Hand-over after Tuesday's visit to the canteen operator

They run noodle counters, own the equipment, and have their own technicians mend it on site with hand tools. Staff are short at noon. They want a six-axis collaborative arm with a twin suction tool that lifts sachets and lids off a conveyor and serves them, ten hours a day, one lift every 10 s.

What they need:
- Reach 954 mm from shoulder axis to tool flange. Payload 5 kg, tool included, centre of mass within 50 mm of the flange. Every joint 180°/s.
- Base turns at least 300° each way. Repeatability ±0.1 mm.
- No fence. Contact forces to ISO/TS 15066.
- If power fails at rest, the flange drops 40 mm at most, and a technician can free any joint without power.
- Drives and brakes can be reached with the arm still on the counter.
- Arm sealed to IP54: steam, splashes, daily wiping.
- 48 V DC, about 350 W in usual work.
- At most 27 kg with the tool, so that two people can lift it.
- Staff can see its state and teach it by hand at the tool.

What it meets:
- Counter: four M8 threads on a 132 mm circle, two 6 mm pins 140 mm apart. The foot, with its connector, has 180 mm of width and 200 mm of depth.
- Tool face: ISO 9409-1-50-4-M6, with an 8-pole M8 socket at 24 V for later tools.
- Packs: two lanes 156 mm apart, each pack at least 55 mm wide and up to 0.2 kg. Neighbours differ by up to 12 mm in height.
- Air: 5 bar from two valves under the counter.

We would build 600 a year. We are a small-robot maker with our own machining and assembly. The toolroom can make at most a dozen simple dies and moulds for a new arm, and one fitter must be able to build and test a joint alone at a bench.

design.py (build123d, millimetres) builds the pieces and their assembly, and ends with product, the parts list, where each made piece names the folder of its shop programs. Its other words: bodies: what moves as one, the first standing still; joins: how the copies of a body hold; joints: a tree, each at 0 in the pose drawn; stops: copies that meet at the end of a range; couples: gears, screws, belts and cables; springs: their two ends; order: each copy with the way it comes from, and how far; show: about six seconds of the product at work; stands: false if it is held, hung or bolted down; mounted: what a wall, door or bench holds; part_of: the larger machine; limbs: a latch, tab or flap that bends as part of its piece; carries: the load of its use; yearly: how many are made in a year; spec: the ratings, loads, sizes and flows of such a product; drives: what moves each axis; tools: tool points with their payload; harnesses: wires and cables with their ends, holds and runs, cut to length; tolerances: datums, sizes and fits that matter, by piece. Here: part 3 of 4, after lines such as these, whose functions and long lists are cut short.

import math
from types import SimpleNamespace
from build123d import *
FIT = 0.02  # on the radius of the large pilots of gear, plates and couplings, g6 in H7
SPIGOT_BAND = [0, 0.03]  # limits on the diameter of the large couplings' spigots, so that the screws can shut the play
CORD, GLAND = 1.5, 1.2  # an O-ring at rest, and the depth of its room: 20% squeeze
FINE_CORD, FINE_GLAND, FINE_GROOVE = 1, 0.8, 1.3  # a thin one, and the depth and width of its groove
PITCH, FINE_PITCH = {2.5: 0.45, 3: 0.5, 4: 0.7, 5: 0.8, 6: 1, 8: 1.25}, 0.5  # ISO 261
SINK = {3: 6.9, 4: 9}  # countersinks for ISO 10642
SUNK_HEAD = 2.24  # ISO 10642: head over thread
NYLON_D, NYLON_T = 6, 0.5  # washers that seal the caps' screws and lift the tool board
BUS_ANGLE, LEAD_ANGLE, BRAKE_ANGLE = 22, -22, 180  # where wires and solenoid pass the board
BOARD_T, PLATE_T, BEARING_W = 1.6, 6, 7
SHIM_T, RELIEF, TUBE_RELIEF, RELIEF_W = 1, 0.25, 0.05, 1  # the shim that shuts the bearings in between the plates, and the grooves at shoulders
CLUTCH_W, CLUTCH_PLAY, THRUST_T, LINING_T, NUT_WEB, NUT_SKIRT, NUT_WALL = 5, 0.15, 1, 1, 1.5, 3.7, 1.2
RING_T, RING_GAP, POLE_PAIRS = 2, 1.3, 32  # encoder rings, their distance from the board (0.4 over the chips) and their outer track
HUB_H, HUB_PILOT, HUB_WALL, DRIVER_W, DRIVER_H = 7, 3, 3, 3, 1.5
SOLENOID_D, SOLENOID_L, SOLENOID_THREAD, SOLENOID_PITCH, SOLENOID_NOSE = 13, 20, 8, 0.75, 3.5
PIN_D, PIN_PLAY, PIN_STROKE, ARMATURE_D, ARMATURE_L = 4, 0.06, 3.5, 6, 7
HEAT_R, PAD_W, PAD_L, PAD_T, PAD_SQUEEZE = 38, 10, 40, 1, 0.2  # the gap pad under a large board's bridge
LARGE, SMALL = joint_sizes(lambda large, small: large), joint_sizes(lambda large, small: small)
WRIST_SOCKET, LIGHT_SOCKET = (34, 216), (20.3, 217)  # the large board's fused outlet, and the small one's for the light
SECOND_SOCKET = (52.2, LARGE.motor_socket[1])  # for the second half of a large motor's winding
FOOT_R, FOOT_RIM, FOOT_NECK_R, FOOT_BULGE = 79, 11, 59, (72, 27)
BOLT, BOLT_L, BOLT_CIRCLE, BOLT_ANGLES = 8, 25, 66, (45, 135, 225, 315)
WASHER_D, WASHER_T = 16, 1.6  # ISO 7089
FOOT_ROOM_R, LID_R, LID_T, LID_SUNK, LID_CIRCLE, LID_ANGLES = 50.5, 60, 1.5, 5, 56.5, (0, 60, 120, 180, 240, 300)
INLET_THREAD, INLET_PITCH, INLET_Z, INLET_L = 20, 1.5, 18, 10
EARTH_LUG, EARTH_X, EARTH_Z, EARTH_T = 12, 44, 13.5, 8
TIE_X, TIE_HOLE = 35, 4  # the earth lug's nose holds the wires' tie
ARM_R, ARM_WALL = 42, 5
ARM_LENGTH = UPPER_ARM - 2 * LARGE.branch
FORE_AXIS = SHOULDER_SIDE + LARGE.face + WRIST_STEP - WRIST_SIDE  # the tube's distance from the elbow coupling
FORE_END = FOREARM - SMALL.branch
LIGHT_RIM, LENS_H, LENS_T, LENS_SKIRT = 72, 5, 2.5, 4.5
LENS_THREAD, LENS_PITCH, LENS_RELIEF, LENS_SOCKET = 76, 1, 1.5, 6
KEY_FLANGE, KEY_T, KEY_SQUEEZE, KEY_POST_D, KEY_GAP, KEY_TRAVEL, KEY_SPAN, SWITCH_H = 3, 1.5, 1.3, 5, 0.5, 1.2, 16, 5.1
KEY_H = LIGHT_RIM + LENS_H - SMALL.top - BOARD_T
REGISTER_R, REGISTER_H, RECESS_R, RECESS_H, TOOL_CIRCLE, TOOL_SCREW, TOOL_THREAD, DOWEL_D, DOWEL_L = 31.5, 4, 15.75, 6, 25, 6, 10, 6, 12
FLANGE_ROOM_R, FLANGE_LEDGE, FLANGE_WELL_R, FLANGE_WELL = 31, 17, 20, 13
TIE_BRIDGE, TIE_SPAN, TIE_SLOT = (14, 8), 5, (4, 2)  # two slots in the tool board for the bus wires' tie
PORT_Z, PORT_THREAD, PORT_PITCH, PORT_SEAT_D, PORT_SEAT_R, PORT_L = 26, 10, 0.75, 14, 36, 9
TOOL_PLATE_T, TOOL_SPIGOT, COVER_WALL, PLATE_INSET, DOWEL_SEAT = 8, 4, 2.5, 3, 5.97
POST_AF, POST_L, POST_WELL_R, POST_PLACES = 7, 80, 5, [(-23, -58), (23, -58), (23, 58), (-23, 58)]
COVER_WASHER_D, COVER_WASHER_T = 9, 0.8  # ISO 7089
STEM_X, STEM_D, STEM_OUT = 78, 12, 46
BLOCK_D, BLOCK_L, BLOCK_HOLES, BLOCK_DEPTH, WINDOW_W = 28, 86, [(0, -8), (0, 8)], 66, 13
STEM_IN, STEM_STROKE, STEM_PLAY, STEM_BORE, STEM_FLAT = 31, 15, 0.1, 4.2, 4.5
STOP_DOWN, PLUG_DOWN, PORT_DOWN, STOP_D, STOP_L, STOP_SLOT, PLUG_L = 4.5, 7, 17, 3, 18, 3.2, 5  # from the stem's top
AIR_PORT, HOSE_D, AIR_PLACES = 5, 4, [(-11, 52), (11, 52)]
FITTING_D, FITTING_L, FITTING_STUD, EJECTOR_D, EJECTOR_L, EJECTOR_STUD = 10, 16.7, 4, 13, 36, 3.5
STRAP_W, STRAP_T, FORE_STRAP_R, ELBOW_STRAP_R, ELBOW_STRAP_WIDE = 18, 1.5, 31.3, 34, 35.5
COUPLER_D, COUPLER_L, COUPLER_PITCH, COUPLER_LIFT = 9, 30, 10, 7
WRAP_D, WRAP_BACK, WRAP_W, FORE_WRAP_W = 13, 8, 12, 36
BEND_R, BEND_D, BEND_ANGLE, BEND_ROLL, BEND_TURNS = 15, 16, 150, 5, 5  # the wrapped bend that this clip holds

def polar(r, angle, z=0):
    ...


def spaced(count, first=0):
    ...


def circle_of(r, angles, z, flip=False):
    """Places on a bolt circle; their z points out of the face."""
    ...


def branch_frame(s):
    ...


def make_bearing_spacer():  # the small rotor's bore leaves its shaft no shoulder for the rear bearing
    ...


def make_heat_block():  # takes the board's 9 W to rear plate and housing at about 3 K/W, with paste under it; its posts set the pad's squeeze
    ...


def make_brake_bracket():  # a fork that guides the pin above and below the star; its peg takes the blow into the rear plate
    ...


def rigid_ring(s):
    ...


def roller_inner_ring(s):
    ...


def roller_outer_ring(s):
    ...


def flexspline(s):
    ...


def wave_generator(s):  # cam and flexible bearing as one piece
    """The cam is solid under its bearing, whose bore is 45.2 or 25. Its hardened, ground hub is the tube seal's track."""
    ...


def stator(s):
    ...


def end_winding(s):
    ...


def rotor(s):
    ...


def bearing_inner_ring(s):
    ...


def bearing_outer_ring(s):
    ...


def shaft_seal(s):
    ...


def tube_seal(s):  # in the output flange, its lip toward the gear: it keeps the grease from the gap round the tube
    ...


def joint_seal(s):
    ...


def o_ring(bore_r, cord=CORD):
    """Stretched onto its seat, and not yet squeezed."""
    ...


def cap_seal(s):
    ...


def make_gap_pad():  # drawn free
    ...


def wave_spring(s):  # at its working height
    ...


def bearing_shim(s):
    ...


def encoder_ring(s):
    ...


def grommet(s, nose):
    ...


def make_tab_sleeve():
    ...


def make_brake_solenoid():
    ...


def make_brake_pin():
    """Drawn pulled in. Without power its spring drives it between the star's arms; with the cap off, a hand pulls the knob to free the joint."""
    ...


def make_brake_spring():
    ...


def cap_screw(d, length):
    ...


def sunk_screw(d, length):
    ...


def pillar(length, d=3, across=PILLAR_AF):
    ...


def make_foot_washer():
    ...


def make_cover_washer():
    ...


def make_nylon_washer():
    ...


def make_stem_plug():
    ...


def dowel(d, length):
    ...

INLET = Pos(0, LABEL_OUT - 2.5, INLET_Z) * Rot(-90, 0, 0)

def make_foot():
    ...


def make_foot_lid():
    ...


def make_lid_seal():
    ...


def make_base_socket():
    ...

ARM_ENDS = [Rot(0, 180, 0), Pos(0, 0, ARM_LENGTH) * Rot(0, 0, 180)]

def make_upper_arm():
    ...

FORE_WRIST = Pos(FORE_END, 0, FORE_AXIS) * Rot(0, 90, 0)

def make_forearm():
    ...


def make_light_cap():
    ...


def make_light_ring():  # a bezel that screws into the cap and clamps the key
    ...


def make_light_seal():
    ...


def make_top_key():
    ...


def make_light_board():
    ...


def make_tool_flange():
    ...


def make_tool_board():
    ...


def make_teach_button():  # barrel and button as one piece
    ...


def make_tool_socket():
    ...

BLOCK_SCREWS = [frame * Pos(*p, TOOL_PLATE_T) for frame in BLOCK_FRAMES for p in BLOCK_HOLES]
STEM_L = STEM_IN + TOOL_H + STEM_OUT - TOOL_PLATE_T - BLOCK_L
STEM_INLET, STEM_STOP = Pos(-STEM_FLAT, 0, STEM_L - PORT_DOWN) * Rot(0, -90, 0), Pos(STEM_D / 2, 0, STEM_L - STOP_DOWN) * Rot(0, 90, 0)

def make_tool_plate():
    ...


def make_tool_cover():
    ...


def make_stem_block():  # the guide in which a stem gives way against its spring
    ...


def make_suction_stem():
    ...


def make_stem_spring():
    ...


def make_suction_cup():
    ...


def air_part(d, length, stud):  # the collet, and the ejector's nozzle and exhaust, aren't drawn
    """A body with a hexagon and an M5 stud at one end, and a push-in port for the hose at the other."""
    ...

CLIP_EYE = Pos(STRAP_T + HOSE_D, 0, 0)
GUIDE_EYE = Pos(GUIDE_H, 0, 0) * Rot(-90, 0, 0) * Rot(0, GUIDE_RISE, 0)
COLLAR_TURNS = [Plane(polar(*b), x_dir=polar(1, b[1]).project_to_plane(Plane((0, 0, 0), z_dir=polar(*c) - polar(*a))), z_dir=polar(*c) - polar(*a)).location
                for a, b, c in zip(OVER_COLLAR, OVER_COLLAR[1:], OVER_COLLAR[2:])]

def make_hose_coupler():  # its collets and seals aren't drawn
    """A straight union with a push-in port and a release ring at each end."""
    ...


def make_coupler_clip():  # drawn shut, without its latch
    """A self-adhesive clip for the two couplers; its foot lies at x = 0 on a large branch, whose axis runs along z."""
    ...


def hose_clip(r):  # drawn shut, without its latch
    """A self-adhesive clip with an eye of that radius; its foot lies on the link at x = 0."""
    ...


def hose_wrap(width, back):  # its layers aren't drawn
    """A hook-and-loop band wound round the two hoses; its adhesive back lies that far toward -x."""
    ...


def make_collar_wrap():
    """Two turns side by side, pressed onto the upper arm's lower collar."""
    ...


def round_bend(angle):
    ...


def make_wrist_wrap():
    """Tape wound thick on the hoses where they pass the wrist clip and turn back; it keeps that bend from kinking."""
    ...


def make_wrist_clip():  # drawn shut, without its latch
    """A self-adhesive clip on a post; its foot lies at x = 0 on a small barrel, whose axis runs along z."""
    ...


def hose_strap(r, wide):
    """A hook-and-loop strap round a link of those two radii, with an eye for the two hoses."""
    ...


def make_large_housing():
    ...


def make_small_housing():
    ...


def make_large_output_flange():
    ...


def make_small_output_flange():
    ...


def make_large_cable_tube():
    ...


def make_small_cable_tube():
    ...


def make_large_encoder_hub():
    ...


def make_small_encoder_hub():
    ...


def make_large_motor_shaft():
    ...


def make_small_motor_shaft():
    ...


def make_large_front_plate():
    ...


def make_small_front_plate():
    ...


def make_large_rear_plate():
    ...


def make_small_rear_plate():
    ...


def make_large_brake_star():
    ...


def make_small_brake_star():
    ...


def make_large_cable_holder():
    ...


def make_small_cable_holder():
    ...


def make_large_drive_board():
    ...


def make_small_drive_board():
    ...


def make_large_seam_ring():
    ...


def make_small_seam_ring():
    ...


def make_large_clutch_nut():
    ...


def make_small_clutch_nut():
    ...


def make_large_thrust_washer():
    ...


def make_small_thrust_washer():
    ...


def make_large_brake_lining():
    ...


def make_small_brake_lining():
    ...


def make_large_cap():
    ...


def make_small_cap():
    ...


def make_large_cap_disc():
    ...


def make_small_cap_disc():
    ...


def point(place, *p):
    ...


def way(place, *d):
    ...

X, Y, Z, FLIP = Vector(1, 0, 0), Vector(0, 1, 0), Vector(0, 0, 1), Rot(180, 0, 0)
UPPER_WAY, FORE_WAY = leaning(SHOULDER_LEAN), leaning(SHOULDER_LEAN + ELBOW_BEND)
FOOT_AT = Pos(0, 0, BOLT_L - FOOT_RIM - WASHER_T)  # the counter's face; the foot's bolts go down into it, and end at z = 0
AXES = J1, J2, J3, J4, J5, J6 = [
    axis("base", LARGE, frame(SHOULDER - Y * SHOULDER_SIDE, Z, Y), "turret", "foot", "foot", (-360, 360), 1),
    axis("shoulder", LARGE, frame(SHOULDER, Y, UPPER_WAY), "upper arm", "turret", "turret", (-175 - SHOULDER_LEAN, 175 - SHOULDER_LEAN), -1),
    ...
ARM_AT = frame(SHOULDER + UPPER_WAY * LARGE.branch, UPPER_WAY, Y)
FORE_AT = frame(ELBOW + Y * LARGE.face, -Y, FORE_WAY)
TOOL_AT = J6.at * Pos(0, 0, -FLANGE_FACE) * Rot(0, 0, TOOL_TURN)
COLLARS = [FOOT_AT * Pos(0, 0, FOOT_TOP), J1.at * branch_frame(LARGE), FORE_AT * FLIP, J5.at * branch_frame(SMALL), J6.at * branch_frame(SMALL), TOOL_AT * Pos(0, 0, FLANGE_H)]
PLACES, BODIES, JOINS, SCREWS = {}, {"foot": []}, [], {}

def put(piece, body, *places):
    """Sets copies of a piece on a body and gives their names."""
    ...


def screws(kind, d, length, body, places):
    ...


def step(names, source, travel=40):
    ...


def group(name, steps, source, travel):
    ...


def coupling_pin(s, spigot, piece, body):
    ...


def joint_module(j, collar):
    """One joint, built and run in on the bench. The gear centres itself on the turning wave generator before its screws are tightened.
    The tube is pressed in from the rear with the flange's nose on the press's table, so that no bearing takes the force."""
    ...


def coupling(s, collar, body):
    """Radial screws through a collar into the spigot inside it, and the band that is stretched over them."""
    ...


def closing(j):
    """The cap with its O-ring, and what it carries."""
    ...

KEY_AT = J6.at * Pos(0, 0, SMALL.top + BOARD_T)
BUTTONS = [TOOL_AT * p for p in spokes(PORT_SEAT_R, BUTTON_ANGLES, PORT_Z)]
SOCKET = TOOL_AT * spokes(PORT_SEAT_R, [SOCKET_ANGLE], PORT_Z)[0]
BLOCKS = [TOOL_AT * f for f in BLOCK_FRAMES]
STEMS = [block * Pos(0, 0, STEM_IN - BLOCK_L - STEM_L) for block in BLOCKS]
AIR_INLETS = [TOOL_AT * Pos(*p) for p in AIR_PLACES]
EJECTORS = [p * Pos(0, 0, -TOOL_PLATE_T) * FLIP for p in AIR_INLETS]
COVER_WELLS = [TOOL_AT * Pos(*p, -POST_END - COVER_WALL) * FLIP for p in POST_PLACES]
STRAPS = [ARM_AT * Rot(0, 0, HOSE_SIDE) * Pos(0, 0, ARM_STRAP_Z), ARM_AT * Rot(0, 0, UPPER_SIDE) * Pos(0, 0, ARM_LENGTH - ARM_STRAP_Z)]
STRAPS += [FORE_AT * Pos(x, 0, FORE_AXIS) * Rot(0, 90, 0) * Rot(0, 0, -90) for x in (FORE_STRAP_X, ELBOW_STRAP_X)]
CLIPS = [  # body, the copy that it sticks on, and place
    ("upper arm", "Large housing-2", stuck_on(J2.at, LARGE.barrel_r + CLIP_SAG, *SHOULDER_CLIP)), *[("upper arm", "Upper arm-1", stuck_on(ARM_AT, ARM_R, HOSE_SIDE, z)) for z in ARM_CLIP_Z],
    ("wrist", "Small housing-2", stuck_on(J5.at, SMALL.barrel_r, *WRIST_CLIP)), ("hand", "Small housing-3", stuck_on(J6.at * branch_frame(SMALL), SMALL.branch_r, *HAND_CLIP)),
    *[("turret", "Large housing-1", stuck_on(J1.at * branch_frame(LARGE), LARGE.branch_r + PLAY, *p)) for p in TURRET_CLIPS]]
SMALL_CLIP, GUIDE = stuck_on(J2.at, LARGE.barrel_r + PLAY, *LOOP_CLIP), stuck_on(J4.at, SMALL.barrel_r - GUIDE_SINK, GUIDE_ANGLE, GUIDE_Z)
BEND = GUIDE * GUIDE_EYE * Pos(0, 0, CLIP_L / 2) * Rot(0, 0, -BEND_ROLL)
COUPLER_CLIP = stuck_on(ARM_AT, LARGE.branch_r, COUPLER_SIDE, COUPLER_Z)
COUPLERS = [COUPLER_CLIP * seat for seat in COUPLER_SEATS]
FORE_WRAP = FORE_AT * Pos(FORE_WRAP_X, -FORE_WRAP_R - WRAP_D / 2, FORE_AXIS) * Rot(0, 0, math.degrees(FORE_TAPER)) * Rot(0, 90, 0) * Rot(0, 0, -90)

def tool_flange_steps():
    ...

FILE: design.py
def suction_tool_steps():
    steps = [{"put": put("Tool plate", "tool", TOOL_AT)}, step(put("Dowel", "tool", TOOL_AT * Pos(TOOL_CIRCLE, 0, -DOWEL_L / 2)), Z), step(put("Stem block", "tool", *BLOCKS), -Z),
             step(screws("Countersunk", 4, 16, "tool", [TOOL_AT * p * Pos(0, 0, (SUNK_HEAD * 4 - SINK[4]) / 2) for p in BLOCK_SCREWS]), Z)]
    for k, at in enumerate(STEMS, 1):
        body = f"stem {k}"
        stem, stop = put("Suction stem", body, at), put("Stem stop", body, at * STEM_STOP * Pos(0, 0, 0.5 - STEM_D))
        JOINS.append(stop + stem + ["press"])
        steps += [step(put("Stem spring", "tool", at * Pos(0, 0, STEM_L)), -Z, 70),
                  *group(body, [{"put": stem}, step(put("Stem plug", body, at * Pos(0, 0, STEM_L - PLUG_DOWN)), Z)], -Z, 40),
                  step(stop, way(at * STEM_STOP), 25), step(put("Push fitting", body, at * STEM_INLET), way(at * STEM_INLET), 20)]
    return steps + [step(put("Push fitting", "tool", *AIR_INLETS), Z), step(put("Ejector", "tool", *EJECTORS), -Z),
                    step(put("Cover post", "tool", *[TOOL_AT * Pos(*p, -TOOL_PLATE_T) * FLIP for p in POST_PLACES]), -Z)]


MODULES = [joint_module(j, collar) for j, collar in zip(AXES, COLLARS)]
ORDER = [
    {"put": put("Foot", "foot", FOOT_AT)}, step(put("Base socket", "foot", FOOT_AT * INLET), Y),
    step(screws("Cap", 4, 8, "foot", [FOOT_AT * Pos(EARTH_X, 0, EARTH_Z) * FLIP]), -Z),
    MODULES[0], step(["@base joint"], Z), *coupling(LARGE, COLLARS[0], "foot"),
    step(put("Lid seal", "foot", FOOT_AT * Pos(0, 0, LID_SUNK + GLAND / 2)), -Z), step(put("Foot lid", "foot", FOOT_AT * Pos(0, 0, LID_SUNK - LID_T)), -Z),
    step(screws("Cap", 3, 6, "foot", [FOOT_AT * p for p in circle_of(LID_CIRCLE, LID_ANGLES, LID_SUNK - LID_T, True)]), -Z),
    *[{"put": put("Foot washer", "foot", FOOT_AT * Pos(polar(BOLT_CIRCLE, a, FOOT_RIM))), "path": [[0, 0, 2], list(polar(40, a))]} for a in BOLT_ANGLES],
    *[{"put": screws("Cap", BOLT, BOLT_L, "foot", [FOOT_AT * Pos(polar(BOLT_CIRCLE, a, FOOT_RIM + WASHER_T))]), "path": [[0, 0, BOLT_L + 1], list(polar(40, a))]} for a in BOLT_ANGLES],
    MODULES[1], step(["@shoulder joint"], Y), *coupling(LARGE, COLLARS[1], "turret"),
    *group("upper arm", [{"put": put("Upper arm", "upper arm", ARM_AT)}, *[coupling_pin(LARGE, ARM_AT * end, "Upper arm-1", "upper arm") for end in ARM_ENDS]], UPPER_WAY, 40),
    *coupling(LARGE, J2.at * branch_frame(LARGE), "upper arm"),
    MODULES[2], step(["@elbow joint"], UPPER_WAY), *coupling(LARGE, J3.at * branch_frame(LARGE), "upper arm"),
    *group("forearm", [{"put": put("Forearm", "forearm", FORE_AT)}, coupling_pin(SMALL, FORE_AT * FORE_WRIST, "Forearm-1", "forearm")], -Y, 40), *coupling(LARGE, COLLARS[2], "forearm"),
    MODULES[3], step(["@wrist 1 joint"], FORE_WAY), *coupling(SMALL, J4.at * branch_frame(SMALL), "forearm"),
    MODULES[4], step(["@wrist 2 joint"], Y), *coupling(SMALL, COLLARS[3], "wrist"),
    MODULES[5], step(["@wrist 3 joint"], -X), *coupling(SMALL, COLLARS[4], "hand"),
    *group("tool flange", tool_flange_steps(), -Z, 30), *coupling(SMALL, COLLARS[5], "tool"),
    *[each for j in AXES for each in closing(j)],
    *group("suction tool", suction_tool_steps(), -Z, 15),
    step(screws("Cap", TOOL_SCREW, 16, "tool", [TOOL_AT * p for p in circle_of(TOOL_CIRCLE, BOLT_ANGLES, -TOOL_PLATE_T, True)]), -Z),
    step(put("Tool cover", "tool", TOOL_AT), -Z, 160),
    step(put("Cover washer", "tool", *COVER_WELLS), -Z), step(screws("Cap", 4, 10, "tool", [p * Pos(0, 0, COVER_WASHER_T) for p in COVER_WELLS]), -Z),
    *[step(put("Suction cup", f"stem {k}", at), -Z, 20) for k, at in enumerate(STEMS, 1)],
    *[step(put("Hose clip", body, p), way(p, 1, 0, 0), 20) for body, _, p in CLIPS],
    step(put("Small hose clip", "upper arm", SMALL_CLIP), way(SMALL_CLIP, 1, 0, 0), 20), step(put("Wrist clip", "forearm", GUIDE), way(GUIDE, 1, 0, 0), 20),
    *group("couplers", [{"put": put("Coupler clip", "upper arm", COUPLER_CLIP)}, step(put("Hose coupler", "upper arm", *COUPLERS), way(COUPLERS[0]))], way(COUPLER_CLIP, 1, 0, 0), 20),
    {"put": put("Collar wrap", "upper arm", ARM_AT) + put("Forearm wrap", "forearm", FORE_WRAP) + put("Wrist wrap", "forearm", BEND), "in_place": "wound"},
    {"put": put("Arm strap", "upper arm", *STRAPS[:2]) + put("Forearm strap", "forearm", STRAPS[2]) + put("Elbow strap", "forearm", STRAPS[3]), "in_place": "wound"}]

JOINS += [["Dowel-1", "Tool plate-1", "press"], *[[f"Arm strap-{k}", "Upper arm-1", "tie"] for k in (1, 2)], ["Forearm strap-1", "Forearm-1", "tie"], ["Elbow strap-1", "Forearm-1", "tie"],
          *[[f"Hose clip-{k}", link, "glue"] for k, (_, link, _) in enumerate(CLIPS, 1)], ["Small hose clip-1", *J2.housing, "glue"], ["Wrist clip-1", *J4.housing, "glue"], ["Wrist wrap-1", "Wrist clip-1", "clamp"],
          ["Collar wrap-1", "Upper arm-1", "glue"], ["Forearm wrap-1", "Forearm-1", "glue"],
          ["Coupler clip-1", *J2.housing, "glue"], *[[f"Hose coupler-{k}", "Coupler clip-1", "clamp"] for k in (1, 2)],
          *[[f"Suction cup-{k}", f"Suction stem-{k}", "snap"] for k in (1, 2)]]  # the cups are rubber, stretched over the barbs

# ================================================================ wiring
# Supply: 48 V from the cabinet's 1000 W unit, through a slow 16 A fuse and the base socket, with earth and a CAN pair. The usual draw is 350 W; lifting 5 kg at full reach and speed takes 14 A.
# The cabinet is left out, with that fuse, the stop button and the brake resistor, which sets in at 51 V and stays across the arm when the contactors open
# The stop button has the drives brake to rest, then opens the 48 V on two channels, and the pins drop. Only a power cut drops them at speed.
# The bus runs from drive board to drive board through the joints' tubes, as loose fine-stranded wires, and ends on the tool board, which terminates the pair.
# Fuses: 16 A guards two AWG16 a pole as far as the elbow; 5 A on the elbow's board (socket J5) the AWG20 in the forearm; 3 A on each wrist board the AWG22 and 24 beyond it; 0.25 A each brake's leads.
# Each drive board feeds its motor (socket J3; 19 A large, 3 A small, and 28 and 6 A for 2 s), reads its thermistor (J6) and both encoder rings, and makes 5 V and 3.3 V.
# It pulls its brake pin (J4, 2 W) after rocking the rotor to unload it. Above 53 V it shorts the windings; a diode clamps at 77 V, under what any part on the rail bears.
# A large motor is wound as two stars, each on a plug of its own (J3, J7), so the windings share the current evenly: 9.5 A a contact and 14 A peak, on contacts for 15 and 30 A.
# The last board also feeds the light board (J5). The tool board makes 24 V for the tool socket, behind an electronic fuse of 0.76 A that it switches and reads, and its own 3.3 V from the 48 V.
# Air: 5 bar from two valves under the counter, one hose to each ejector. Plugs and fittings go in with sealing compound.
BUS_WIRES = [(2, 16, 22, 16), (2, 16, 22, 15), (2, 16, 22, 10), (1, 20, 26, 3.5), (1, 22, 26, 2.2), (1, 24, 26, 1.4), (1, 24, 26, 0.6)]  # wires a pole, AWG of power and data, amps; from the base out
BUS_LENGTHS, BRANCH_ARCH, TIE_Z = [280, 203, 436, 563, 177, 180, 162], {"Large": 57, "Small": 42}, 4.3
ARCH, SENSOR_LEAD, BRAKE_LEAD = {"Large": 55, "Small": 42}, {"Large": 75, "Small": 62}, {"Large": 42, "Small": 28}
MOTOR_LEADS = {"Large": [("motor", "J3", LARGE.motor_socket, 4, 117), ("second motor", "J7", SECOND_SOCKET, -2.5, 113)],  # socket, place across the slot, length
               "Small": [("motor", "J3", SMALL.motor_socket, 0, 92)]}


def plug(board, ref, **more):
    return {"board": board, "ref": ref, **more}


def threaded(j, ref, **more):
    """A plug whose housing goes on once its crimped wires are through the tube or notch."""
    return plug(j.board[0], ref, fitted_in_place=True, **more)


def wire_end(copy, by, place, at, out, **more):
    return {"on": copy, "by": by, "at": point(place, *at), "out": way(place, *out), "row": way(place, 0, 1, 0), **more}


def over(j, r, angle, z):
    return point(j.at, *polar(r, angle, z))


def down_tube(j, length):
    """From the board's socket over the holder's tab and out of the output end."""
    s, (r, angle) = j.s, WRIST_SOCKET if j is J3 else j.s.tube_socket
    return ["tube", ARCH[s.name], over(j, r - 5, angle, s.top - 10), over(j, 5, angle, s.top - 10), "tab", length, over(j, 0, 0, 0), over(j, 0, 0, s.tube_z)]


def up_branch(j):
    """From the branch past the rear plate, by a tie on the holder's ear, to the board's branch socket."""
    s, (r, angle) = j.s, j.s.branch_socket
    return [over(j, s.way_r + 7, BUS_ANGLE / 2, s.rear_z - 7), over(j, s.way_r + 1, BUS_ANGLE, s.star_z), j.name, BRANCH_ARCH[s.name], over(j, (s.way_r + r) / 2 - 2, (BUS_ANGLE + angle) / 2, s.top - 9)]


def bus_link(k, name, ends, run, tube=None):
    ties = {j.name: {"tie": j.sleeves[1], "at": point(j.at, j.s.pillar_r - 2.2, j.s.way_w / 2 + 4, j.s.holder_z + TIE_Z), "along": way(j.at)} for j in AXES if j.name in run}
    if tube:
        ties["tab"] = {"tie": tube.sleeves[0], "at": over(tube, 0.5, 0, tube.s.holder_z + TIE_Z), "along": way(tube.at)}
    count, power, data, amps = BUS_WIRES[k]
    plus = "FUSED>+48V" if tube in AXES[2:] else "+48V"
    cores = [(plus, power, "red", amps / count)] * count + [("GND", power, "black", amps / count)] * count + [("CANH", data, "yellow", 0.05), ("CANL", data, "green", 0.05)]
    return {"name": name + " link", "after": "@" + name, "ends": ends, "runs": [run], "holds": ties,
            "wires": [[net, *[f"{end}.{pin}" for end in ends], f"AWG{size} PTFE flex {colour}", load] for pin, (net, size, colour, load) in enumerate(cores, 1)]}


def joint_link(k, between=()):
    a, b = AXES[k - 1:k + 1]
    ends = {"tube": threaded(a, "J5" if a is J3 else "J2"), "branch": threaded(b, "J1")}
    return bus_link(k, b.name + " joint", ends, [*down_tube(a, BUS_LENGTHS[k]), *between, *up_branch(b), "branch"], a)


def motor_leads(j, name, ref, socket, side, length):
    """Three phases from the winding, up through the notch and over to a socket."""
    s, (r, angle), slot = j.s, socket, j.at * Rot(0, 0, LEAD_ANGLE)
    size, pitch = (16, 2.1) if s is LARGE else (20, 1.5)
    return {"name": f"{j.name} {name} leads", "after": j.sleeves[0],
            "ends": {"motor": wire_end(j.windings[0], "lead", slot, (math.sqrt(s.coil_r ** 2 - side ** 2), side, s.shoulder_z + s.coil / 2), (1, 0, 0), pitch=pitch),
                     "board": threaded(j, ref, keyed="only motor sockets take it, and they are wired alike")},
            "runs": [["motor", length, point(slot, s.way_r, side, s.deck_z), point(slot, s.way_r - 1, side, s.holder_z + 2),
                      over(j, (s.way_r + r) / 2 - 6 - side, (LEAD_ANGLE + angle) / 2, s.top - 10), "board"]],
            "wires": [[net, f"motor.{pin}", f"board.{pin}", f"AWG{size} PTFE {colour}", s.amps / len(MOTOR_LEADS[s.name])]
                      for pin, (net, colour) in enumerate(zip("UVW", ("brown", "black", "grey")), 1)]}


def joint_leads(j):
    s, board = j.s, j.board[0]
    leads, slot, side = s.shoulder_z + s.coil / 2, j.at * Rot(0, 0, LEAD_ANGLE), 1.3 - s.slot_w / 2
    return [*[motor_leads(j, *each) for each in MOTOR_LEADS[s.name]],
            fine_leads(j.name + " thermistor leads", j.sleeves[0], wire_end(j.windings[0], "lead", slot, (math.sqrt(s.coil_r ** 2 - side ** 2), side, leads), (1, 0, 0), pitch=0.8), threaded(j, "J6"),
                       [SENSOR_LEAD[s.name], *[point(slot, s.way_r - 1, side, z) for z in (s.deck_z, s.board_z + 10)]], "NTC GND", 0.001),
            {"name": j.name + " brake leads", "after": j.sleeves[0],
             "ends": {"coil": wire_end(j.solenoid[0], "lead", j.brake * Rot(0, 0, 90), (SOLENOID_D / 2, 0, SOLENOID_L - 3), (1, 0, 0)), "board": plug(board, "J4")}, "runs": [["coil", BRAKE_LEAD[s.name], "board"]],
             "wires": [["COIL", "coil.1", "board.1", "AWG26 PTFE red", 0.05], ["BRAKE", "coil.2", "board.2", "AWG26 PTFE blue", 0.05]]}]


def fine_leads(name, after, a, b, run, nets, amps=0.5):
    colours = ("brown", "white", "green", "yellow", "grey", "pink", "red", "blue")
    return {"name": name, "after": after, "ends": {"a": a, "b": b}, "runs": [["a", *run, "b"]],
            "wires": [[net, f"a.{pin}", f"b.{pin}", "AWG28 PTFE " + colours[pin - 1], amps] for pin, net in enumerate(nets.split(), 1)]}


def hose(a, b):
    return {"kind": "white PU hose 4x2.5", "d": HOSE_D, "from": a, "to": b}


def hose_end(copy, place, length):
    return wire_end(copy, "fitting", place, (0, 0, length), (0, 0, 1))


BASE_LINK = bus_link(0, "base joint", {"tube": threaded(J1, "J2"), "inlet": wire_end("Base socket-1", "solder", FOOT_AT * INLET * Rot(0, 0, 90), (0, 0, -INLET_L), (0, 0, -1), pitch=2.4)},
                     [*down_tube(J1, BUS_LENGTHS[0]), *[point(FOOT_AT, *polar(r, a, INLET_Z)) for r, a in ((20, 170), (28, 225), (28, 270), (27, 315))], "lug", 61, "fork", 23, "inlet"], J1)  # half a coil takes up the twist
BASE_LINK["holds"]["lug"] = {"tie": "Foot-1", "at": point(FOOT_AT, TIE_X - EARTH_LUG / 2 - 2.8, 0, EARTH_Z + EARTH_T / 2), "along": [0, 1, 0]}
BASE_LINK["holds"]["fork"] = {"at": point(FOOT_AT, 0, 45, INLET_Z), "along": [0, 1, 0]}
BASE_LINK["ends"]["earth"] = {"on": "Cap screw M4x8-1", "by": "ring M4", "at": point(FOOT_AT, EARTH_X, 0, EARTH_Z), "out": [-0.6, 0.8, 0], "row": [0, 0, -1]}
BASE_LINK["runs"].append(["fork", 55, "earth"])
BASE_LINK["wires"].append(["PE", "inlet.7", "earth.1", "AWG14 PTFE flex green-yellow"])
ELBOW_LINK = bus_link(2, "elbow joint", {"lower": threaded(J2, "J1"), "upper": threaded(J3, "J1")},
                      [J2.name, BUS_LENGTHS[2], *up_branch(J2)[1::-1], point(ARM_AT, 0, 0, ARM_LENGTH / 2), *up_branch(J3)[:3]])
ELBOW_LINK["runs"] = [{"via": ELBOW_LINK["runs"][0], "cover": "braid"}, [*up_branch(J2)[2:], "lower"], [*up_branch(J3)[2:], "upper"]]
TOOL_LINK = bus_link(6, "tool flange", {"tube": threaded(J6, "J2", after="@tool flange"), "tool": plug("Tool board-1", "J1")},
                     [*down_tube(J6, BUS_LENGTHS[6]), point(TOOL_AT, 7, 14, 33), point(TOOL_AT, 13, 17, 25), "bridge", 32, "tool"], J6)
TOOL_LINK["holds"]["bridge"] = {"tie": "Tool board-1", "at": point(TOOL_AT, *TIE_BRIDGE, FLANGE_LEDGE + NYLON_T + BOARD_T + 1.3), "along": way(TOOL_AT, 0, 1, 0)}
TOOL_LINK["after"], TOOL_LINK["holds"]["tab"]["after"] = "Tool socket-1", "@tool flange"  # plugged in the open flange, then drawn up through the tube
HOSE_EYES = {**{f"Hose clip-{k}": p * CLIP_EYE for k, (_, _, p) in enumerate(CLIPS, 1)}, **{f"Arm strap-{k}": p * Pos(ARM_R, 0, 0) * CLIP_EYE for k, p in enumerate(STRAPS[:2], 1)},
             "Forearm strap-1": STRAPS[2] * Pos(FORE_STRAP_R, 0, 0) * CLIP_EYE, "Elbow strap-1": STRAPS[3] * Pos(ELBOW_STRAP_R, 0, 0) * CLIP_EYE,
             "Small hose clip-1": SMALL_CLIP * Pos(STRAP_T + HOSE_D / 2, 0, 0), "Wrist wrap-1 inlet": GUIDE * GUIDE_EYE, "Wrist wrap-1": BEND * round_bend(BEND_ANGLE - 10),
             "Collar wrap-1 inlet": ARM_AT * COLLAR_TURNS[0], "Collar wrap-1": ARM_AT * COLLAR_TURNS[1], "Forearm wrap-1": FORE_WRAP}
# One loop for each joint, cut for its whole range; it winds onto the barrel as the joint turns. All but the elbow's lie behind the arm
HOSE_LOOPS = {"base": 625, "shoulder": 315, "elbow": 407, "wrist 1": 280, "wrist 2": 390, "wrist 3": 460}
VALVES, VALVES_OUT = (-55, 90, 0), (-0.2, 1, 1.5)  # the hoses come up aslant through the counter behind the foot
TOOL_FORK, TOOL_FORK_OUT, TOOL_FORK_L = (0, 78, 42), (0, 1, 0.3), 43


def hose_holds(runs):
    names = [stop for run in runs for stop in (run["via"] if isinstance(run, dict) else run) if isinstance(stop, str)]
    return {name: {"by": name.removesuffix(" inlet"), "at": point(p, 0, 0, 0), "along": way(p)} for name, p in HOSE_EYES.items() if name in names}


def coupler_ends(turn):
    return {f"coupler {k}": hose_end(f"Hose coupler-{k}", p * turn, COUPLER_L / 2) for k, p in enumerate(COUPLERS, 1)}


def hose_loop(joint, start, points, end, cover="white ties"):
    return {"via": [start, HOSE_LOOPS[joint], *points, end], "cover": cover}


SUPPLY_RUNS = [  # they end at the couplers, so that the loops that wear most are renewed by themselves
    hose_loop("base", "valves", [point(FOOT_AT, *p) for p in ((-60, 180, 20), (-90, 290, 40), (-90, 290, 110), (-75, 180, 120))], "Hose clip-6"),
    ["Hose clip-6", 62, point(FOOT_AT, -58, 38, 95), "Hose clip-7"],
    hose_loop("shoulder", "Hose clip-7", [over(J2, 70, 260, 20), over(J2, 70, 240, 70)], "Hose clip-1"),
    ["Hose clip-1", 170, *[over(J2, 66, a, z) for a, z in ((160, -5), (125, -8), (90, -8))], "coupler 1"],
    ["Hose clip-1", 90.5, over(J2, 66, 160, 5), "Small hose clip-1", 99, over(J2, 80, 97, 12), "coupler 2"]]
SUPPLY_HOSES = {"name": "supply hoses", "cables": [hose("valves", "coupler 1"), hose("valves", "coupler 2")], "holds": hose_holds(SUPPLY_RUNS), "runs": SUPPLY_RUNS,
                "ends": {"valves": {"by": "open", "at": point(FOOT_AT, *VALVES), "out": list(VALVES_OUT)}, **coupler_ends(FLIP)}}
AIR_RUNS = [
    ["coupler 1", 20.5, "Collar wrap-1 inlet"], ["coupler 2", 20.3, "Collar wrap-1 inlet"],
    ["Collar wrap-1 inlet", 13.7, "Collar wrap-1", 30.5, "Arm strap-1", 42, "Hose clip-2", 14, "Hose clip-3", 136, "Arm strap-2"],
    hose_loop("elbow", "Arm strap-2", [over(J3, *p) for p in ((80, -60, -15), (78, -100, -35), (80, -150, -80), (75, -180, -110))], "Elbow strap-1"),
    ["Elbow strap-1", 104.1, "Forearm wrap-1", 89.1, "Forearm strap-1"],
    ["Forearm strap-1", 81, "Wrist wrap-1 inlet", 42.7, point(BEND * round_bend(BEND_ANGLE / 2), 0, 0, 0), "Wrist wrap-1"],
    hose_loop("wrist 1", "Wrist wrap-1", [over(J4, 90, 0, -50)], "Hose clip-4", "white sleeve"),
    hose_loop("wrist 2", "Hose clip-4", [over(J5, 135, -160, -30), over(J5, 125, 175, 0)], "Hose clip-5", "white sleeve"),
    hose_loop("wrist 3", "Hose clip-5", [over(J6, 125, 120, -10), over(J6, 170, 100, -50)], "fork", "white sleeve"),
    ["fork", TOOL_FORK_L, "left"], ["fork", TOOL_FORK_L, "right"]]
AIR_HOSES = {"name": "air hoses", "cables": [hose("coupler 1", "left"), hose("coupler 2", "right")], "runs": AIR_RUNS,
             "holds": {**hose_holds(AIR_RUNS), "fork": {"at": point(TOOL_AT, *TOOL_FORK), "along": way(TOOL_AT, *TOOL_FORK_OUT)}},
             "ends": {**coupler_ends(Pos()), "left": hose_end("Push fitting-3", AIR_INLETS[0], FITTING_L), "right": hose_end("Push fitting-4", AIR_INLETS[1], FITTING_L)}}
HARNESSES = [
    *[leads for j in AXES for leads in joint_leads(j)], BASE_LINK,
    bus_link(1, "shoulder joint", {"tube": threaded(J2, "J2"), "branch": threaded(J1, "J1")}, [*down_tube(J2, BUS_LENGTHS[1]), *up_branch(J1), "branch"], J2),
    ELBOW_LINK,
    joint_link(3, [point(FORE_AT, *p) for p in ((10, 0, 50), (70, 0, FORE_AXIS), (FORE_END, 0, FORE_AXIS))]), joint_link(4), joint_link(5), TOOL_LINK,
    fine_leads("light leads", "@tool flange", plug(J6.board[0], "J5"), plug("Light board-1", "J1"), [70, *[over(J6, 23, a, SMALL.ledge_z - 4) for a in (220, 265, 310)]], "+5V GND RED GREEN BLUE KEY"),
    fine_leads("tool socket leads", "Tool socket-1", wire_end("Tool socket-1", "lead", SOCKET, (0, 0, -PORT_L), (0, 0, -1), pitch=0.9), plug("Tool board-1", "J2"), [30], "+24V DI1 DI2 DO1 DO2 AI1 AI2 GND"),
    *[fine_leads(f"button {k} leads", "Tool socket-1", wire_end(f"Teach button-{k}", "lead", p, (0, 0, -PORT_L), (0, 0, -1)), plug("Tool board-1", f"J{k + 2}"), [22], f"KEY{k} GND") for k, p in enumerate(BUTTONS, 1)],
    *[{"name": f"vacuum hose {k}", "after": "Cover post-1", "cables": [hose("ejector", "stem")], "runs": [["ejector", 92, "stem"]],
       "ends": {"ejector": hose_end(f"Ejector-{k}", EJECTORS[k - 1], EJECTOR_L), "stem": hose_end(f"Push fitting-{k}", STEMS[k - 1] * STEM_INLET, FITTING_L)}} for k in (1, 2)],
    SUPPLY_HOSES, AIR_HOSES]


def copies(name, piece):
    return [place * piece for place in PLACES[name]]


if __name__ == "__main__":
    assembly = Compound(children=[
        *copies("Large housing", make_large_housing()),  # Large housing
        *copies("Large motor shaft", make_large_motor_shaft()),  # Large motor shaft
        *copies("Large front plate", make_large_front_plate()),  # Large front plate
        *copies("Large clutch nut", make_large_clutch_nut()),  # Large clutch nut
        *copies("Large thrust washer", make_large_thrust_washer()),  # Large thrust washer
        *copies("Large brake lining", make_large_brake_lining()),  # Large brake lining
        *copies("Large cable tube", make_large_cable_tube()),  # Large cable tube
        *copies("Large brake star", make_large_brake_star()),  # Large brake star
        *copies("Large encoder hub", make_large_encoder_hub()),  # Large encoder hub
        *copies("Large drive board", make_large_drive_board()),  # Large drive board
        *copies("Large cable holder", make_large_cable_holder()),  # Large cable holder
        *copies("Large rear plate", make_large_rear_plate()),  # Large rear plate
        *copies("Large output flange", make_large_output_flange()),  # Large output flange
        *copies("Brake bracket", make_brake_bracket()),  # Brake bracket
        *copies("Heat block", make_heat_block()),  # Heat block
        *copies("Small housing", make_small_housing()),  # Small housing
        *copies("Small motor shaft", make_small_motor_shaft()),  # Small motor shaft
        *copies("Small front plate", make_small_front_plate()),  # Small front plate
        *copies("Small clutch nut", make_small_clutch_nut()),  # Small clutch nut
        *copies("Small thrust washer", make_small_thrust_washer()),  # Small thrust washer
        *copies("Small brake lining", make_small_brake_lining()),  # Small brake lining
        *copies("Small cable tube", make_small_cable_tube()),  # Small cable tube
        *copies("Small brake star", make_small_brake_star()),  # Small brake star
        *copies("Small encoder hub", make_small_encoder_hub()),  # Small encoder hub
        *copies("Bearing spacer", make_bearing_spacer()),  # Bearing spacer
        *copies("Small drive board", make_small_drive_board()),  # Small drive board
        *copies("Small cable holder", make_small_cable_holder()),  # Small cable holder
        *copies("Small rear plate", make_small_rear_plate()),  # Small rear plate
        *copies("Small output flange", make_small_output_flange()),  # Small output flange
        *copies("Foot", make_foot()),  # Foot
        *copies("Large seam ring", make_large_seam_ring()),  # Large seam ring
        *copies("Foot lid", make_foot_lid()),  # Foot lid
        *copies("Upper arm", make_upper_arm()),  # Upper arm
        *copies("Forearm", make_forearm()),  # Forearm
        *copies("Small seam ring", make_small_seam_ring()),  # Small seam ring
        *copies("Tool flange", make_tool_flange()),  # Tool flange
        *copies("Tool board", make_tool_board()),  # Tool board
        *copies("Large cap", make_large_cap()),  # Large cap
        *copies("Large cap disc", make_large_cap_disc()),  # Large cap disc
        *copies("Small cap", make_small_cap()),  # Small cap
        *copies("Small cap disc", make_small_cap_disc()),  # Small cap disc
        *copies("Light cap", make_light_cap()),  # Light cap
        *copies("Light ring", make_light_ring()),  # Light ring
        *copies("Light board", make_light_board()),  # Light board
        *copies("Top key", make_top_key()),  # Top key
        *copies("Tool plate", make_tool_plate()),  # Tool plate
        *copies("Stem block", make_stem_block()),  # Stem block
        *copies("Suction stem", make_suction_stem()),  # Suction stem
        *copies("Tool cover", make_tool_cover()),  # Tool cover
        *copies("Suction cup", make_suction_cup()),  # Suction cup
        *copies("Large stator", stator(LARGE)),  # Large stator
        *copies("Large rotor", rotor(LARGE)),  # Large rotor
        *copies("Large end winding", end_winding(LARGE)),  # Large end winding
        *copies("Large bearing outer ring", bearing_outer_ring(LARGE)),  # Large bearing outer ring
        *copies("Large bearing inner ring", bearing_inner_ring(LARGE)),  # Large bearing inner ring
        *copies("Large shaft seal", shaft_seal(LARGE)),  # Large shaft seal
        *copies("Gap pad", make_gap_pad()),  # Gap pad
        *copies("Large wave generator", wave_generator(LARGE)),  # Large wave generator
        *copies("Large rigid ring", rigid_ring(LARGE)),  # Large rigid ring
        *copies("Large wave spring", wave_spring(LARGE)),  # Large wave spring
        *copies("Large tube seal", tube_seal(LARGE)),  # Large tube seal
        *copies("Large flexspline seal", o_ring(LARGE.hat_cord, FINE_CORD)),  # Large flexspline seal
        *copies("Large ring seal", o_ring(LARGE.ring_cord, FINE_CORD)),  # Large ring seal
        *copies("Large cap seal", cap_seal(LARGE)),  # Large cap seal
        *copies("Large coupling pin", dowel(LARGE.key_d, LARGE.key_l)),  # Large coupling pin
        *copies("Large encoder ring", encoder_ring(LARGE)),  # Large encoder ring
        *copies("Brake solenoid", make_brake_solenoid()),  # Brake solenoid
        *copies("Brake pin", make_brake_pin()),  # Brake pin
        *copies("Brake spring", make_brake_spring()),  # Brake spring
        *copies("Pillar M3x12", pillar(12)),  # Pillar M3x12
        *copies("Tab sleeve", make_tab_sleeve()),  # Tab sleeve
        *copies("Large bearing shim", bearing_shim(LARGE)),  # Large bearing shim
        *copies("Large flexspline", flexspline(LARGE)),  # Large flexspline
        *copies("Large roller outer ring", roller_outer_ring(LARGE)),  # Large roller outer ring
        *copies("Large roller inner ring", roller_inner_ring(LARGE)),  # Large roller inner ring
        *copies("Large joint seal", joint_seal(LARGE)),  # Large joint seal
        *copies("Large grommet", grommet(LARGE, LARGE.nose_r)),  # Large grommet
        *copies("Large flange grommet", grommet(LARGE, LARGE.flange_nose)),  # Large flange grommet
        *copies("Pillar M3x15", pillar(15)),  # Pillar M3x15
        *copies("Pillar M3x30", pillar(30)),  # Pillar M3x30
        *copies("Small stator", stator(SMALL)),  # Small stator
        *copies("Small rotor", rotor(SMALL)),  # Small rotor
        *copies("Small end winding", end_winding(SMALL)),  # Small end winding
        *copies("Small bearing outer ring", bearing_outer_ring(SMALL)),  # Small bearing outer ring
        *copies("Small bearing inner ring", bearing_inner_ring(SMALL)),  # Small bearing inner ring
        *copies("Small shaft seal", shaft_seal(SMALL)),  # Small shaft seal
        *copies("Small wave generator", wave_generator(SMALL)),  # Small wave generator
        *copies("Small rigid ring", rigid_ring(SMALL)),  # Small rigid ring
        *copies("Small wave spring", wave_spring(SMALL)),  # Small wave spring
        *copies("Small tube seal", tube_seal(SMALL)),  # Small tube seal
        *copies("Small flexspline seal", o_ring(SMALL.hat_cord, FINE_CORD)),  # Small flexspline seal
        *copies("Small ring seal", o_ring(SMALL.ring_cord, FINE_CORD)),  # Small ring seal
        *copies("Small cap seal", cap_seal(SMALL)),  # Small cap seal
        *copies("Small coupling pin", dowel(SMALL.key_d, SMALL.key_l)),  # Small coupling pin
        *copies("Small encoder ring", encoder_ring(SMALL)),  # Small encoder ring
        *copies("Small bearing shim", bearing_shim(SMALL)),  # Small bearing shim
        *copies("Small flexspline", flexspline(SMALL)),  # Small flexspline
        *copies("Small roller outer ring", roller_outer_ring(SMALL)),  # Small roller outer ring
        *copies("Small roller inner ring", roller_inner_ring(SMALL)),  # Small roller inner ring
        *copies("Small joint seal", joint_seal(SMALL)),  # Small joint seal
        *copies("Small grommet", grommet(SMALL, SMALL.nose_r)),  # Small grommet
        *copies("Small flange grommet", grommet(SMALL, SMALL.flange_nose)),  # Small flange grommet
        *copies("Base socket", make_base_socket()),  # Base socket
        *copies("Lid seal", make_lid_seal()),  # Lid seal
        *copies("Foot washer", make_foot_washer()),  # Foot washer
        *copies("Nylon washer", make_nylon_washer()),  # Nylon washer
        *copies("Teach button", make_teach_button()),  # Teach button
        *copies("Tool socket", make_tool_socket()),  # Tool socket
        *copies("Light seal", make_light_seal()),  # Light seal
        *copies("Dowel", dowel(DOWEL_D, DOWEL_L)),  # Dowel
        *copies("Push fitting", air_part(FITTING_D, FITTING_L, FITTING_STUD)),  # Push fitting
        *copies("Stem stop", dowel(STOP_D, STOP_L)),  # Stem stop
        *copies("Stem plug", make_stem_plug()),  # Stem plug
        *copies("Stem spring", make_stem_spring()),  # Stem spring
        *copies("Ejector", air_part(EJECTOR_D, EJECTOR_L, EJECTOR_STUD)),  # Ejector
        *copies("Cover post", pillar(POST_L, 4, POST_AF)),  # Cover post
        *copies("Cover washer", make_cover_washer()),  # Cover washer
        *copies("Hose clip", hose_clip(HOSE_D)),  # Hose clip
        *copies("Small hose clip", hose_clip(HOSE_D / 2)),  # Small hose clip
        *copies("Wrist clip", make_wrist_clip()),  # Wrist clip
        *copies("Wrist wrap", make_wrist_wrap()),  # Wrist wrap
        *copies("Coupler clip", make_coupler_clip()),  # Coupler clip
        *copies("Hose coupler", make_hose_coupler()),  # Hose coupler
        *copies("Collar wrap", make_collar_wrap()),  # Collar wrap
        *copies("Forearm wrap", hose_wrap(FORE_WRAP_W, WRAP_D / 2)),  # Forearm wrap
        *copies("Arm strap", hose_strap(ARM_R, ARM_R)),  # Arm strap
        *copies("Forearm strap", hose_strap(FORE_STRAP_R, FORE_STRAP_R)),  # Forearm strap
        *copies("Elbow strap", hose_strap(ELBOW_STRAP_R, ELBOW_STRAP_WIDE)),  # Elbow strap
        *copies("Cap screw M3x12", cap_screw(3, 12)),  # Cap screw M3x12
        *copies("Cap screw M4x35", cap_screw(4, 35)),  # Cap screw M4x35
        *copies("Cap screw M3x10", cap_screw(3, 10)),  # Cap screw M3x10
        *copies("Cap screw M3x16", cap_screw(3, 16)),  # Cap screw M3x16
        *copies("Cap screw M2.5x16", cap_screw(2.5, 16)),  # Cap screw M2.5x16
        *copies("Cap screw M4x12", cap_screw(4, 12)),  # Cap screw M4x12
        *copies("Cap screw M2.5x6", cap_screw(2.5, 6)),  # Cap screw M2.5x6
        *copies("Cap screw M3x14", cap_screw(3, 14)),  # Cap screw M3x14
        *copies("Cap screw M3x8", cap_screw(3, 8)),  # Cap screw M3x8
        *copies("Cap screw M3x25", cap_screw(3, 25)),  # Cap screw M3x25
        *copies("Cap screw M4x8", cap_screw(4, 8)),  # Cap screw M4x8
        *copies("Countersunk screw M4x12", sunk_screw(4, 12)),  # Countersunk screw M4x12
        *copies("Cap screw M3x6", cap_screw(3, 6)),  # Cap screw M3x6
        *copies("Cap screw M8x25", cap_screw(8, 25)),  # Cap screw M8x25
        *copies("Countersunk screw M3x10", sunk_screw(3, 10)),  # Countersunk screw M3x10
        *copies("Countersunk screw M4x16", sunk_screw(4, 16)),  # Countersunk screw M4x16
        *copies("Cap screw M6x16", cap_screw(6, 16)),  # Cap screw M6x16
        *copies("Cap screw M4x10", cap_screw(4, 10)),  # Cap screw M4x10
    ])

RED, SILVER, ANODISED = "#8c1526 paint", "#c9c8c4 paint", "anodised aluminium"


def made(name, material, finish, **more):
    return {name: {"folder": name.lower().replace(" ", "_"), "material": material, "finish": finish, **more}}


def bought(name, what, material, finish, grams, **more):
    return {name: {"bought": what, "material": material, "finish": finish, "grams": grams, **more}}


def thread(male, d, start, end, at=(0, 0), pitch=None):
    x, y = list(at)[:2]
    return {"male": male, "d": d, "pitch": pitch or PITCH[d], "from": [x, y, start], "to": [x, y, end]}

def joint_pieces(s):
    n, pick = s.name + " ", lambda large, small: large if s is LARGE else small
    gear = (f"strain wave reducer, high-torque hollow silk-hat unit {pick(25, 14)}-100 with crossed roller bearing, hollow wave generator with bore {2 * s.cam_bore} and hardened, ground seal track {2 * s.cam_hub}, "
            f"{s.gear_average} N m average, {s.gear_peak} N m peak, {pick(369, 70)} N m momentary")
    motor = (f"frameless torque motor {pick('85 x 23, bore 51, two parallel stars with three leads each', '50 x 14, bore 26')}, with thermistor, 48 V, "
             f"{s.motor_torque} N m continuous at {s.motor_amps} A and {pick(3200, 3800)} rpm, {pick(6.7, 1.2)} N m peak")
    bearing = f"thin section ball bearing {pick('61807-2RZ, 35 x 47', '61805-2RZ, 25 x 37')} x 7, low-friction seals on both sides, greased for life"
    return {
        **made(n + "housing", "aluminium A356", RED), **made(n + "cap", "aluminium 6061-T6", ANODISED), **made(n + "cap disc", "acrylic", "white plastic"),
        **made(n + "seam ring", "silicone", "#d8d8d6 plastic"), **made(n + "output flange", "aluminium 7075-T6", ANODISED),
        **made(n + "thrust washer", "stainless spring steel 301", "stainless steel"), **made(n + "brake lining", "phenolic laminate", "#6b4a2b plastic"),
        **made(n + "clutch nut", "steel C45", "blackened steel", threads=[thread(False, 2 * s.tail_r, -NUT_SKIRT, -RELIEF_W, pitch=FINE_PITCH)]),
        **made(n + "cable tube", "steel C45", "blackened steel", threads=[thread(True, 2 * s.nose_r, s.tube_top, s.encoder_z + HUB_PILOT + RELIEF_W, pitch=FINE_PITCH)]),
        **made(n + "encoder hub", "steel C45", "blackened steel", threads=[thread(False, 2 * s.nose_r, HUB_PILOT, HUB_H, pitch=FINE_PITCH)]),
        **made(n + "motor shaft", "alloy steel 42CrMo4", "blackened steel", threads=[thread(True, 2 * s.tail_r, s.tail_z, s.wave_z, pitch=FINE_PITCH)]),
        **made(n + "front plate", "aluminium 6061-T6", "aluminium"), **made(n + "rear plate", "aluminium 6061-T6", "aluminium"), **made(n + "brake star", "spring steel", "blackened steel"),
        **made(n + "cable holder", "aluminium 5052-H32", "aluminium"), **made(n + "drive board", "FR4", "green"),
        **bought(n + "flexspline", gear, "alloy steel", "grey steel", pick(170, 50)), **bought(n + "wave generator", gear, "bearing steel", "bright steel", pick(170, 42)),
        **bought(n + "roller outer ring", gear, "bearing steel", "bright steel", pick(400, 145)), **bought(n + "roller inner ring", gear, "bearing steel", "bright steel", pick(380, 120)),
        **bought(n + "rigid ring", gear, "ductile iron", "grey steel", pick(210, 60), threads=[thread(False, s.screw, s.ring_z, s.roller_z, polar(s.ring_circle, a)) for a in spaced(s.gear_n)]),
        **bought(n + "stator", motor, "laminated silicon steel", "steel", pick(291, 69)), **bought(n + "end winding", motor, "copper, potted", "copper", pick(85, 22)),
        **bought(n + "rotor", motor, "steel ring with neodymium magnets", "nickel", pick(191, 49)),
        **bought(n + "bearing inner ring", bearing, "bearing steel", "bright steel", pick(10, 7)), **bought(n + "bearing outer ring", bearing, "bearing steel", "bright steel", pick(20, 15)),
        **bought(n + "shaft seal", pick("rotary shaft seal 35 x 42 x 4, nbr", "rotary shaft seal 25 x 32 x 4, nbr"), "rubber NBR", "black rubber", pick(3, 2)),
        **bought(n + "tube seal", f"rotary shaft seal {2 * s.cam_hub:g} x {2 * s.well_r:g} x 4, light lip without garter, nbr", "rubber NBR", "black rubber", pick(3.5, 2.5)),
        **bought(n + "joint seal", f"rotary shaft seal {pick('105 x 113', '65 x 72')} x 4, light lip without garter, nbr, greased", "rubber NBR", "black rubber", pick(9, 5)),
        **bought(n + "flexspline seal", f"O-ring {2 * s.hat_cord:g} x 1, nbr 70", "rubber NBR", "black rubber", pick(0.3, 0.2)),
        **bought(n + "ring seal", f"O-ring {2 * s.ring_cord:g} x 1, nbr 70", "rubber NBR", "black rubber", pick(0.2, 0.1)),
        **bought(n + "cap seal", f"O-ring {pick(115, 74)} x 1, nbr 70, greased", "rubber NBR", "black rubber", pick(0.4, 0.2)),
        n + "coupling pin": {"bought": f"ISO2338 {s.key_d}x{s.key_l}"},
        **bought(n + "bearing shim", f"shim ring {pick('42 x 46.5', '32 x 36.5')} x 1, picked in steps of 0.02 to leave no end play", "spring steel", "steel", pick(2.5, 1.9)),
        **bought(n + "wave spring", pick("multi-turn wave spring 33 x 39, free 9, 160 N at 4.2", "multi-turn wave spring 23 x 29, free 9, 35 N at 4.2"), "spring steel", "blackened steel", pick(4, 2)),
        **bought(n + "encoder ring", f"magnetic encoder ring {2 * s.encoder_r:g} x {2 * s.tail_r} x {RING_T}, axial, two tracks, absolute, {POLE_PAIRS} pairs of {s.pole_w} mm poles", "steel", "blackened steel", pick(12, 8)),
        **bought(n + "grommet", pick("rubber end grommet for tube 20 x 18", "rubber end grommet for tube 14 x 12"), "rubber", "black rubber", pick(0.7, 0.4)),
        **bought(n + "flange grommet", pick("rubber end grommet for tube 24 x 18", "rubber end grommet for tube 18 x 12"), "rubber", "black rubber", pick(0.9, 0.6))}


PIECES = {
    **joint_pieces(LARGE), **joint_pieces(SMALL), **SCREWS,
    **made("Foot", "aluminium A356", SILVER), **made("Foot lid", "aluminium 5052-H32", "aluminium"), **made("Heat block", "aluminium 6061-T6", "aluminium"),
    **made("Upper arm", "aluminium A356", SILVER), **made("Forearm", "aluminium A356", SILVER), **made("Brake bracket", "steel C45", "blackened steel"),
    **made("Light cap", "aluminium 6061-T6", ANODISED, threads=[thread(False, LENS_THREAD, LIGHT_RIM - LENS_RELIEF, LIGHT_RIM - LENS_SOCKET, pitch=LENS_PITCH)]),
    **made("Light ring", "PC", "#d5f5e3 plastic", threads=[thread(True, LENS_THREAD, -LENS_RELIEF, -LENS_SKIRT, pitch=LENS_PITCH)]),
    **made("Top key", "silicone", "#4a4d50 plastic"), **made("Light board", "FR4", "green"),
    **made("Tool flange", "aluminium 6061-T6", ANODISED), **made("Tool board", "FR4", "green"), **made("Bearing spacer", "aluminium 6061-T6", "aluminium"),
    **made("Tool plate", "aluminium 6061-T6", "#d2d1cc paint"), **made("Tool cover", "ABS", "#d2d1cc plastic"),
    **made("Stem block", "acetal (POM)", "white plastic"), **made("Suction stem", "stainless steel 303", "stainless steel"), **made("Suction cup", "silicone", "#f1eee4 rubber"),
    "Foot washer": {"bought": "ISO7089 M8"}, "Cover washer": {"bought": "ISO7089 M4"}, "Stem stop": {"bought": "ISO2338 3x18"}, "Stem plug": {"bought": "ISO4026 M5x5"}, "Dowel": {"bought": "ISO2338 6x12"},
    "Countersunk screw M4x16": {"bought": "ISO10642 M4x16", "finish": "stainless steel"}, "Cap screw M8x25": {"bought": "ISO4762 M8x25", "finish": "stainless steel", "hosted": True},
    **bought("Cover post", f"hexagon standoff M4 x {POST_L}, male-female", "aluminium", "aluminium", 10, threads=[thread(True, 4, 0, -8), thread(False, 4, POST_L, POST_L - 8)]),
    **bought("Stem spring", "compression spring 0.7 x 10.7, free length 50, 12 coils, 0.18 N/mm", "stainless steel", "stainless steel", 1.3),
    **bought("Lid seal", "O-ring 103 x 1.5, nbr 70", "rubber NBR", "black rubber", 0.7), **bought("Light seal", "O-ring 73 x 1, silicone 50, greased", "silicone", "#e8e8e4 rubber", 0.2),
    **bought("Nylon washer", "plastic washer DIN 433, 3.2 x 6 x 0.5, nylon", "PA6", "black plastic", 0.01),
    **bought("Gap pad", f"insulating thermal gap pad {PAD_L} x {PAD_W} x {PAD_T}, 6 W/mK, adhesive on one side", "silicone", "#8f9aa6 rubber", 1.3),
    **bought("Tab sleeve", "heat-shrink tube 6/2, adhesive-lined, 5.5 long", "polyolefin", "black plastic", 0.05),
    **bought("Base socket", "circular connector M23, 7 pins, panel, front mount M20, 20 A", "nickel-plated brass", "nickel", 45, threads=[thread(True, INLET_THREAD, 0, -INLET_L, pitch=INLET_PITCH)]),
    **bought("Tool socket", "circular connector M8 A, 8 pins, panel, front mount, 30 V, 1.5 A", "nickel-plated brass", "nickel", 6, threads=[thread(True, PORT_THREAD, 0, -PORT_L, pitch=PORT_PITCH)]),
    **bought("Teach button", "sealed panel push button 10 mm, momentary, 24 V 0.5 A", "anodised aluminium", "dark grey paint", 5, threads=[thread(True, PORT_THREAD, 0, -PORT_L, pitch=PORT_PITCH)]),
    **bought("Push fitting", "push-in pneumatic fitting M5, 4 mm tube, straight, 10 bar", "brass", "nickel", 7.7, threads=[thread(True, AIR_PORT, 0, -FITTING_STUD)]),
    **bought("Ejector", "in-line vacuum ejector 0.7 mm with filter, M5 supply, 4 mm vacuum port", "PBT", "white plastic", 9, threads=[thread(True, AIR_PORT, 0, -EJECTOR_STUD)]),
    **bought("Hose clip", "self-adhesive locking cable clip 8 mm", "PA6", "#e4e1d8 plastic", 0.5),
    **bought("Small hose clip", "self-adhesive locking cable clip 4 mm", "PA6", "#e4e1d8 plastic", 0.3),
    **bought("Wrist clip", "self-adhesive stand-off locking cable clip 16 mm, with swivel head", "PA6", "#e4e1d8 plastic", 4),
    **bought("Wrist wrap", "self-fusing silicone tape 19 x 0.5, 600 long", "silicone", "#e4e1d8 plastic", 6),
    **bought("Coupler clip", "self-adhesive locking twin clip 2 x 9 mm", "PA6", "#e4e1d8 plastic", 1.4),
    **bought("Hose coupler", "push-in straight union, 4 mm tube, 10 bar", "brass", "nickel", 9),
    **bought("Collar wrap", "hook-and-loop cable wrap 12 x 140 with adhesive back", "nylon fabric", "#e4e1d8 plastic", 1.3),
    **bought("Forearm wrap", "hook-and-loop cable wrap 36 x 70 with adhesive back", "nylon fabric", "#e4e1d8 plastic", 1.8),
    **bought("Arm strap", "hook-and-loop strap 18 x 340 with hose eye", "nylon fabric", "#e4e1d8 plastic", 4), **bought("Forearm strap", "hook-and-loop strap 18 x 270 with hose eye", "nylon fabric", "#e4e1d8 plastic", 3),
    **bought("Elbow strap", "hook-and-loop strap 18 x 290 with hose eye", "nylon fabric", "#e4e1d8 plastic", 3)}
for length in (12, 15, 30):
    PIECES |= bought(f"Pillar M3x{length}", f"hexagon standoff M3 x {length}, male-female", "steel", "nickel", round(length / 6, 1), threads=[thread(True, 3, 0, -6), thread(False, 3, length, length - 6)])
SOLENOID = "tubular pull solenoid 13 x 20, 48 V 2 W, stroke 3.5, with locking pin, return spring and release knob"
PIECES |= {**bought("Brake solenoid", SOLENOID, "steel and copper", "zinc steel", 15, threads=[thread(True, SOLENOID_THREAD, 0, -SOLENOID_NOSE, pitch=SOLENOID_PITCH)]),
           **bought("Brake pin", SOLENOID, "hardened steel", "bright steel", 3), **bought("Brake spring", SOLENOID, "spring steel", "steel", 0.1)}

RATIO, EFFICIENCY = 101, 0.65  # 200 and 202 teeth, flexspline held, rigid ring driven; greased, with the seals' drag


def joint_torque(s, amps, limit):
    """What the motor gives through the gear at that current, as far as the gear bears it."""
    return min(limit, math.floor(amps / s.motor_amps * s.motor_torque * RATIO * EFFICIENCY))


JOINTS, COUPLES, DRIVES, STOPS, SPRINGS = [], [], [], [], []
for j in AXES:
    line = {"type": "hinge", "at": point(j.at, 0, 0, 0), "axis": way(j.at, 0, 0, j.sense)}
    JOINTS += [{"name": j.name, "on": j.on, "moves": j.output if j.on == j.body else j.body, "range": list(j.travel), **line},
               {"name": j.rotor, "on": j.body, "moves": j.rotor, **line}]
    star, pin = j.name + " star", j.name + " pin"
    JOINTS += [{"name": star, "on": j.rotor, "moves": star, "holds_by": j.lining + j.star, **line},
               {"name": pin, "type": "slide", "on": j.body, "moves": pin, "at": point(j.brake, 0, 0, 0), "axis": way(j.at, 0, 0, -1), "range": [0, PIN_STROKE], "holds_by": j.solenoid[:2]}]  # only while the coil has power
    STOPS += [{"joint": pin, "at": end, "between": j.solenoid[:2]} for end in (0, PIN_STROKE)]
    SPRINGS.append({"copy": j.solenoid[2], "from": [j.body, point(j.brake, 0, 0, SOLENOID_L - 2)], "to": [pin, point(j.brake, 0, 0, 1 + PIN_STROKE + ARMATURE_L)]})
    COUPLES.append({"follows": j.rotor, "drive": j.name, "ratio": RATIO if j.on == j.body else -RATIO, "between": j.cam + j.ring, "unit": True})
    DRIVES.append({"joint": j.name, "by": j.stator + j.magnets, "rated": joint_torque(j.s, j.s.amps, j.s.gear_average), "peak": joint_torque(j.s, j.s.peak_amps, j.s.gear_peak), "speed": 180, "brake": True})
for k, at in enumerate(STEMS, 1):
    stem = f"stem {k}"
    JOINTS.append({"name": stem, "type": "slide", "on": "tool", "moves": stem, "at": point(at, 0, 0, STEM_L), "axis": way(at), "range": [0, STEM_STROKE]})
    STOPS += [{"joint": stem, "at": end, "between": [f"Stem stop-{k}", f"Stem block-{k}"]} for end in (0, STEM_STROKE)]
    SPRINGS.append({"copy": f"Stem spring-{k}", "from": ["tool", point(at, 0, 0, STEM_L + BLOCK_DEPTH - STEM_IN)], "to": [stem, point(at, 0, 0, STEM_L)]})
MEMBRANE = {"name": "top key", "of": "Top key-1", "box": [[-KEY_SPAN, -KEY_SPAN, 0], [KEY_SPAN, KEY_SPAN, KEY_H + 1]], "at": point(KEY_AT, -KEY_SPAN, 0, KEY_H - KEY_T / 2),
            "axis": way(KEY_AT, 0, 1, 0), "range": [0, round(math.degrees(KEY_TRAVEL / KEY_SPAN), 1)]}

FOOT_BOLTS = [f"Cap screw M{BOLT}x{BOLT_L}-{k + 1}" for k in range(len(BOLT_ANGLES))]  # they go down into the counter


def spigot_limits(place):
    """The band of a large spigot that stands on the place's origin along its z."""
    return {"at": point(place, -(LARGE.spigot_r - FIT), 0, LARGE.screw_z), "size": SPIGOT_BAND}
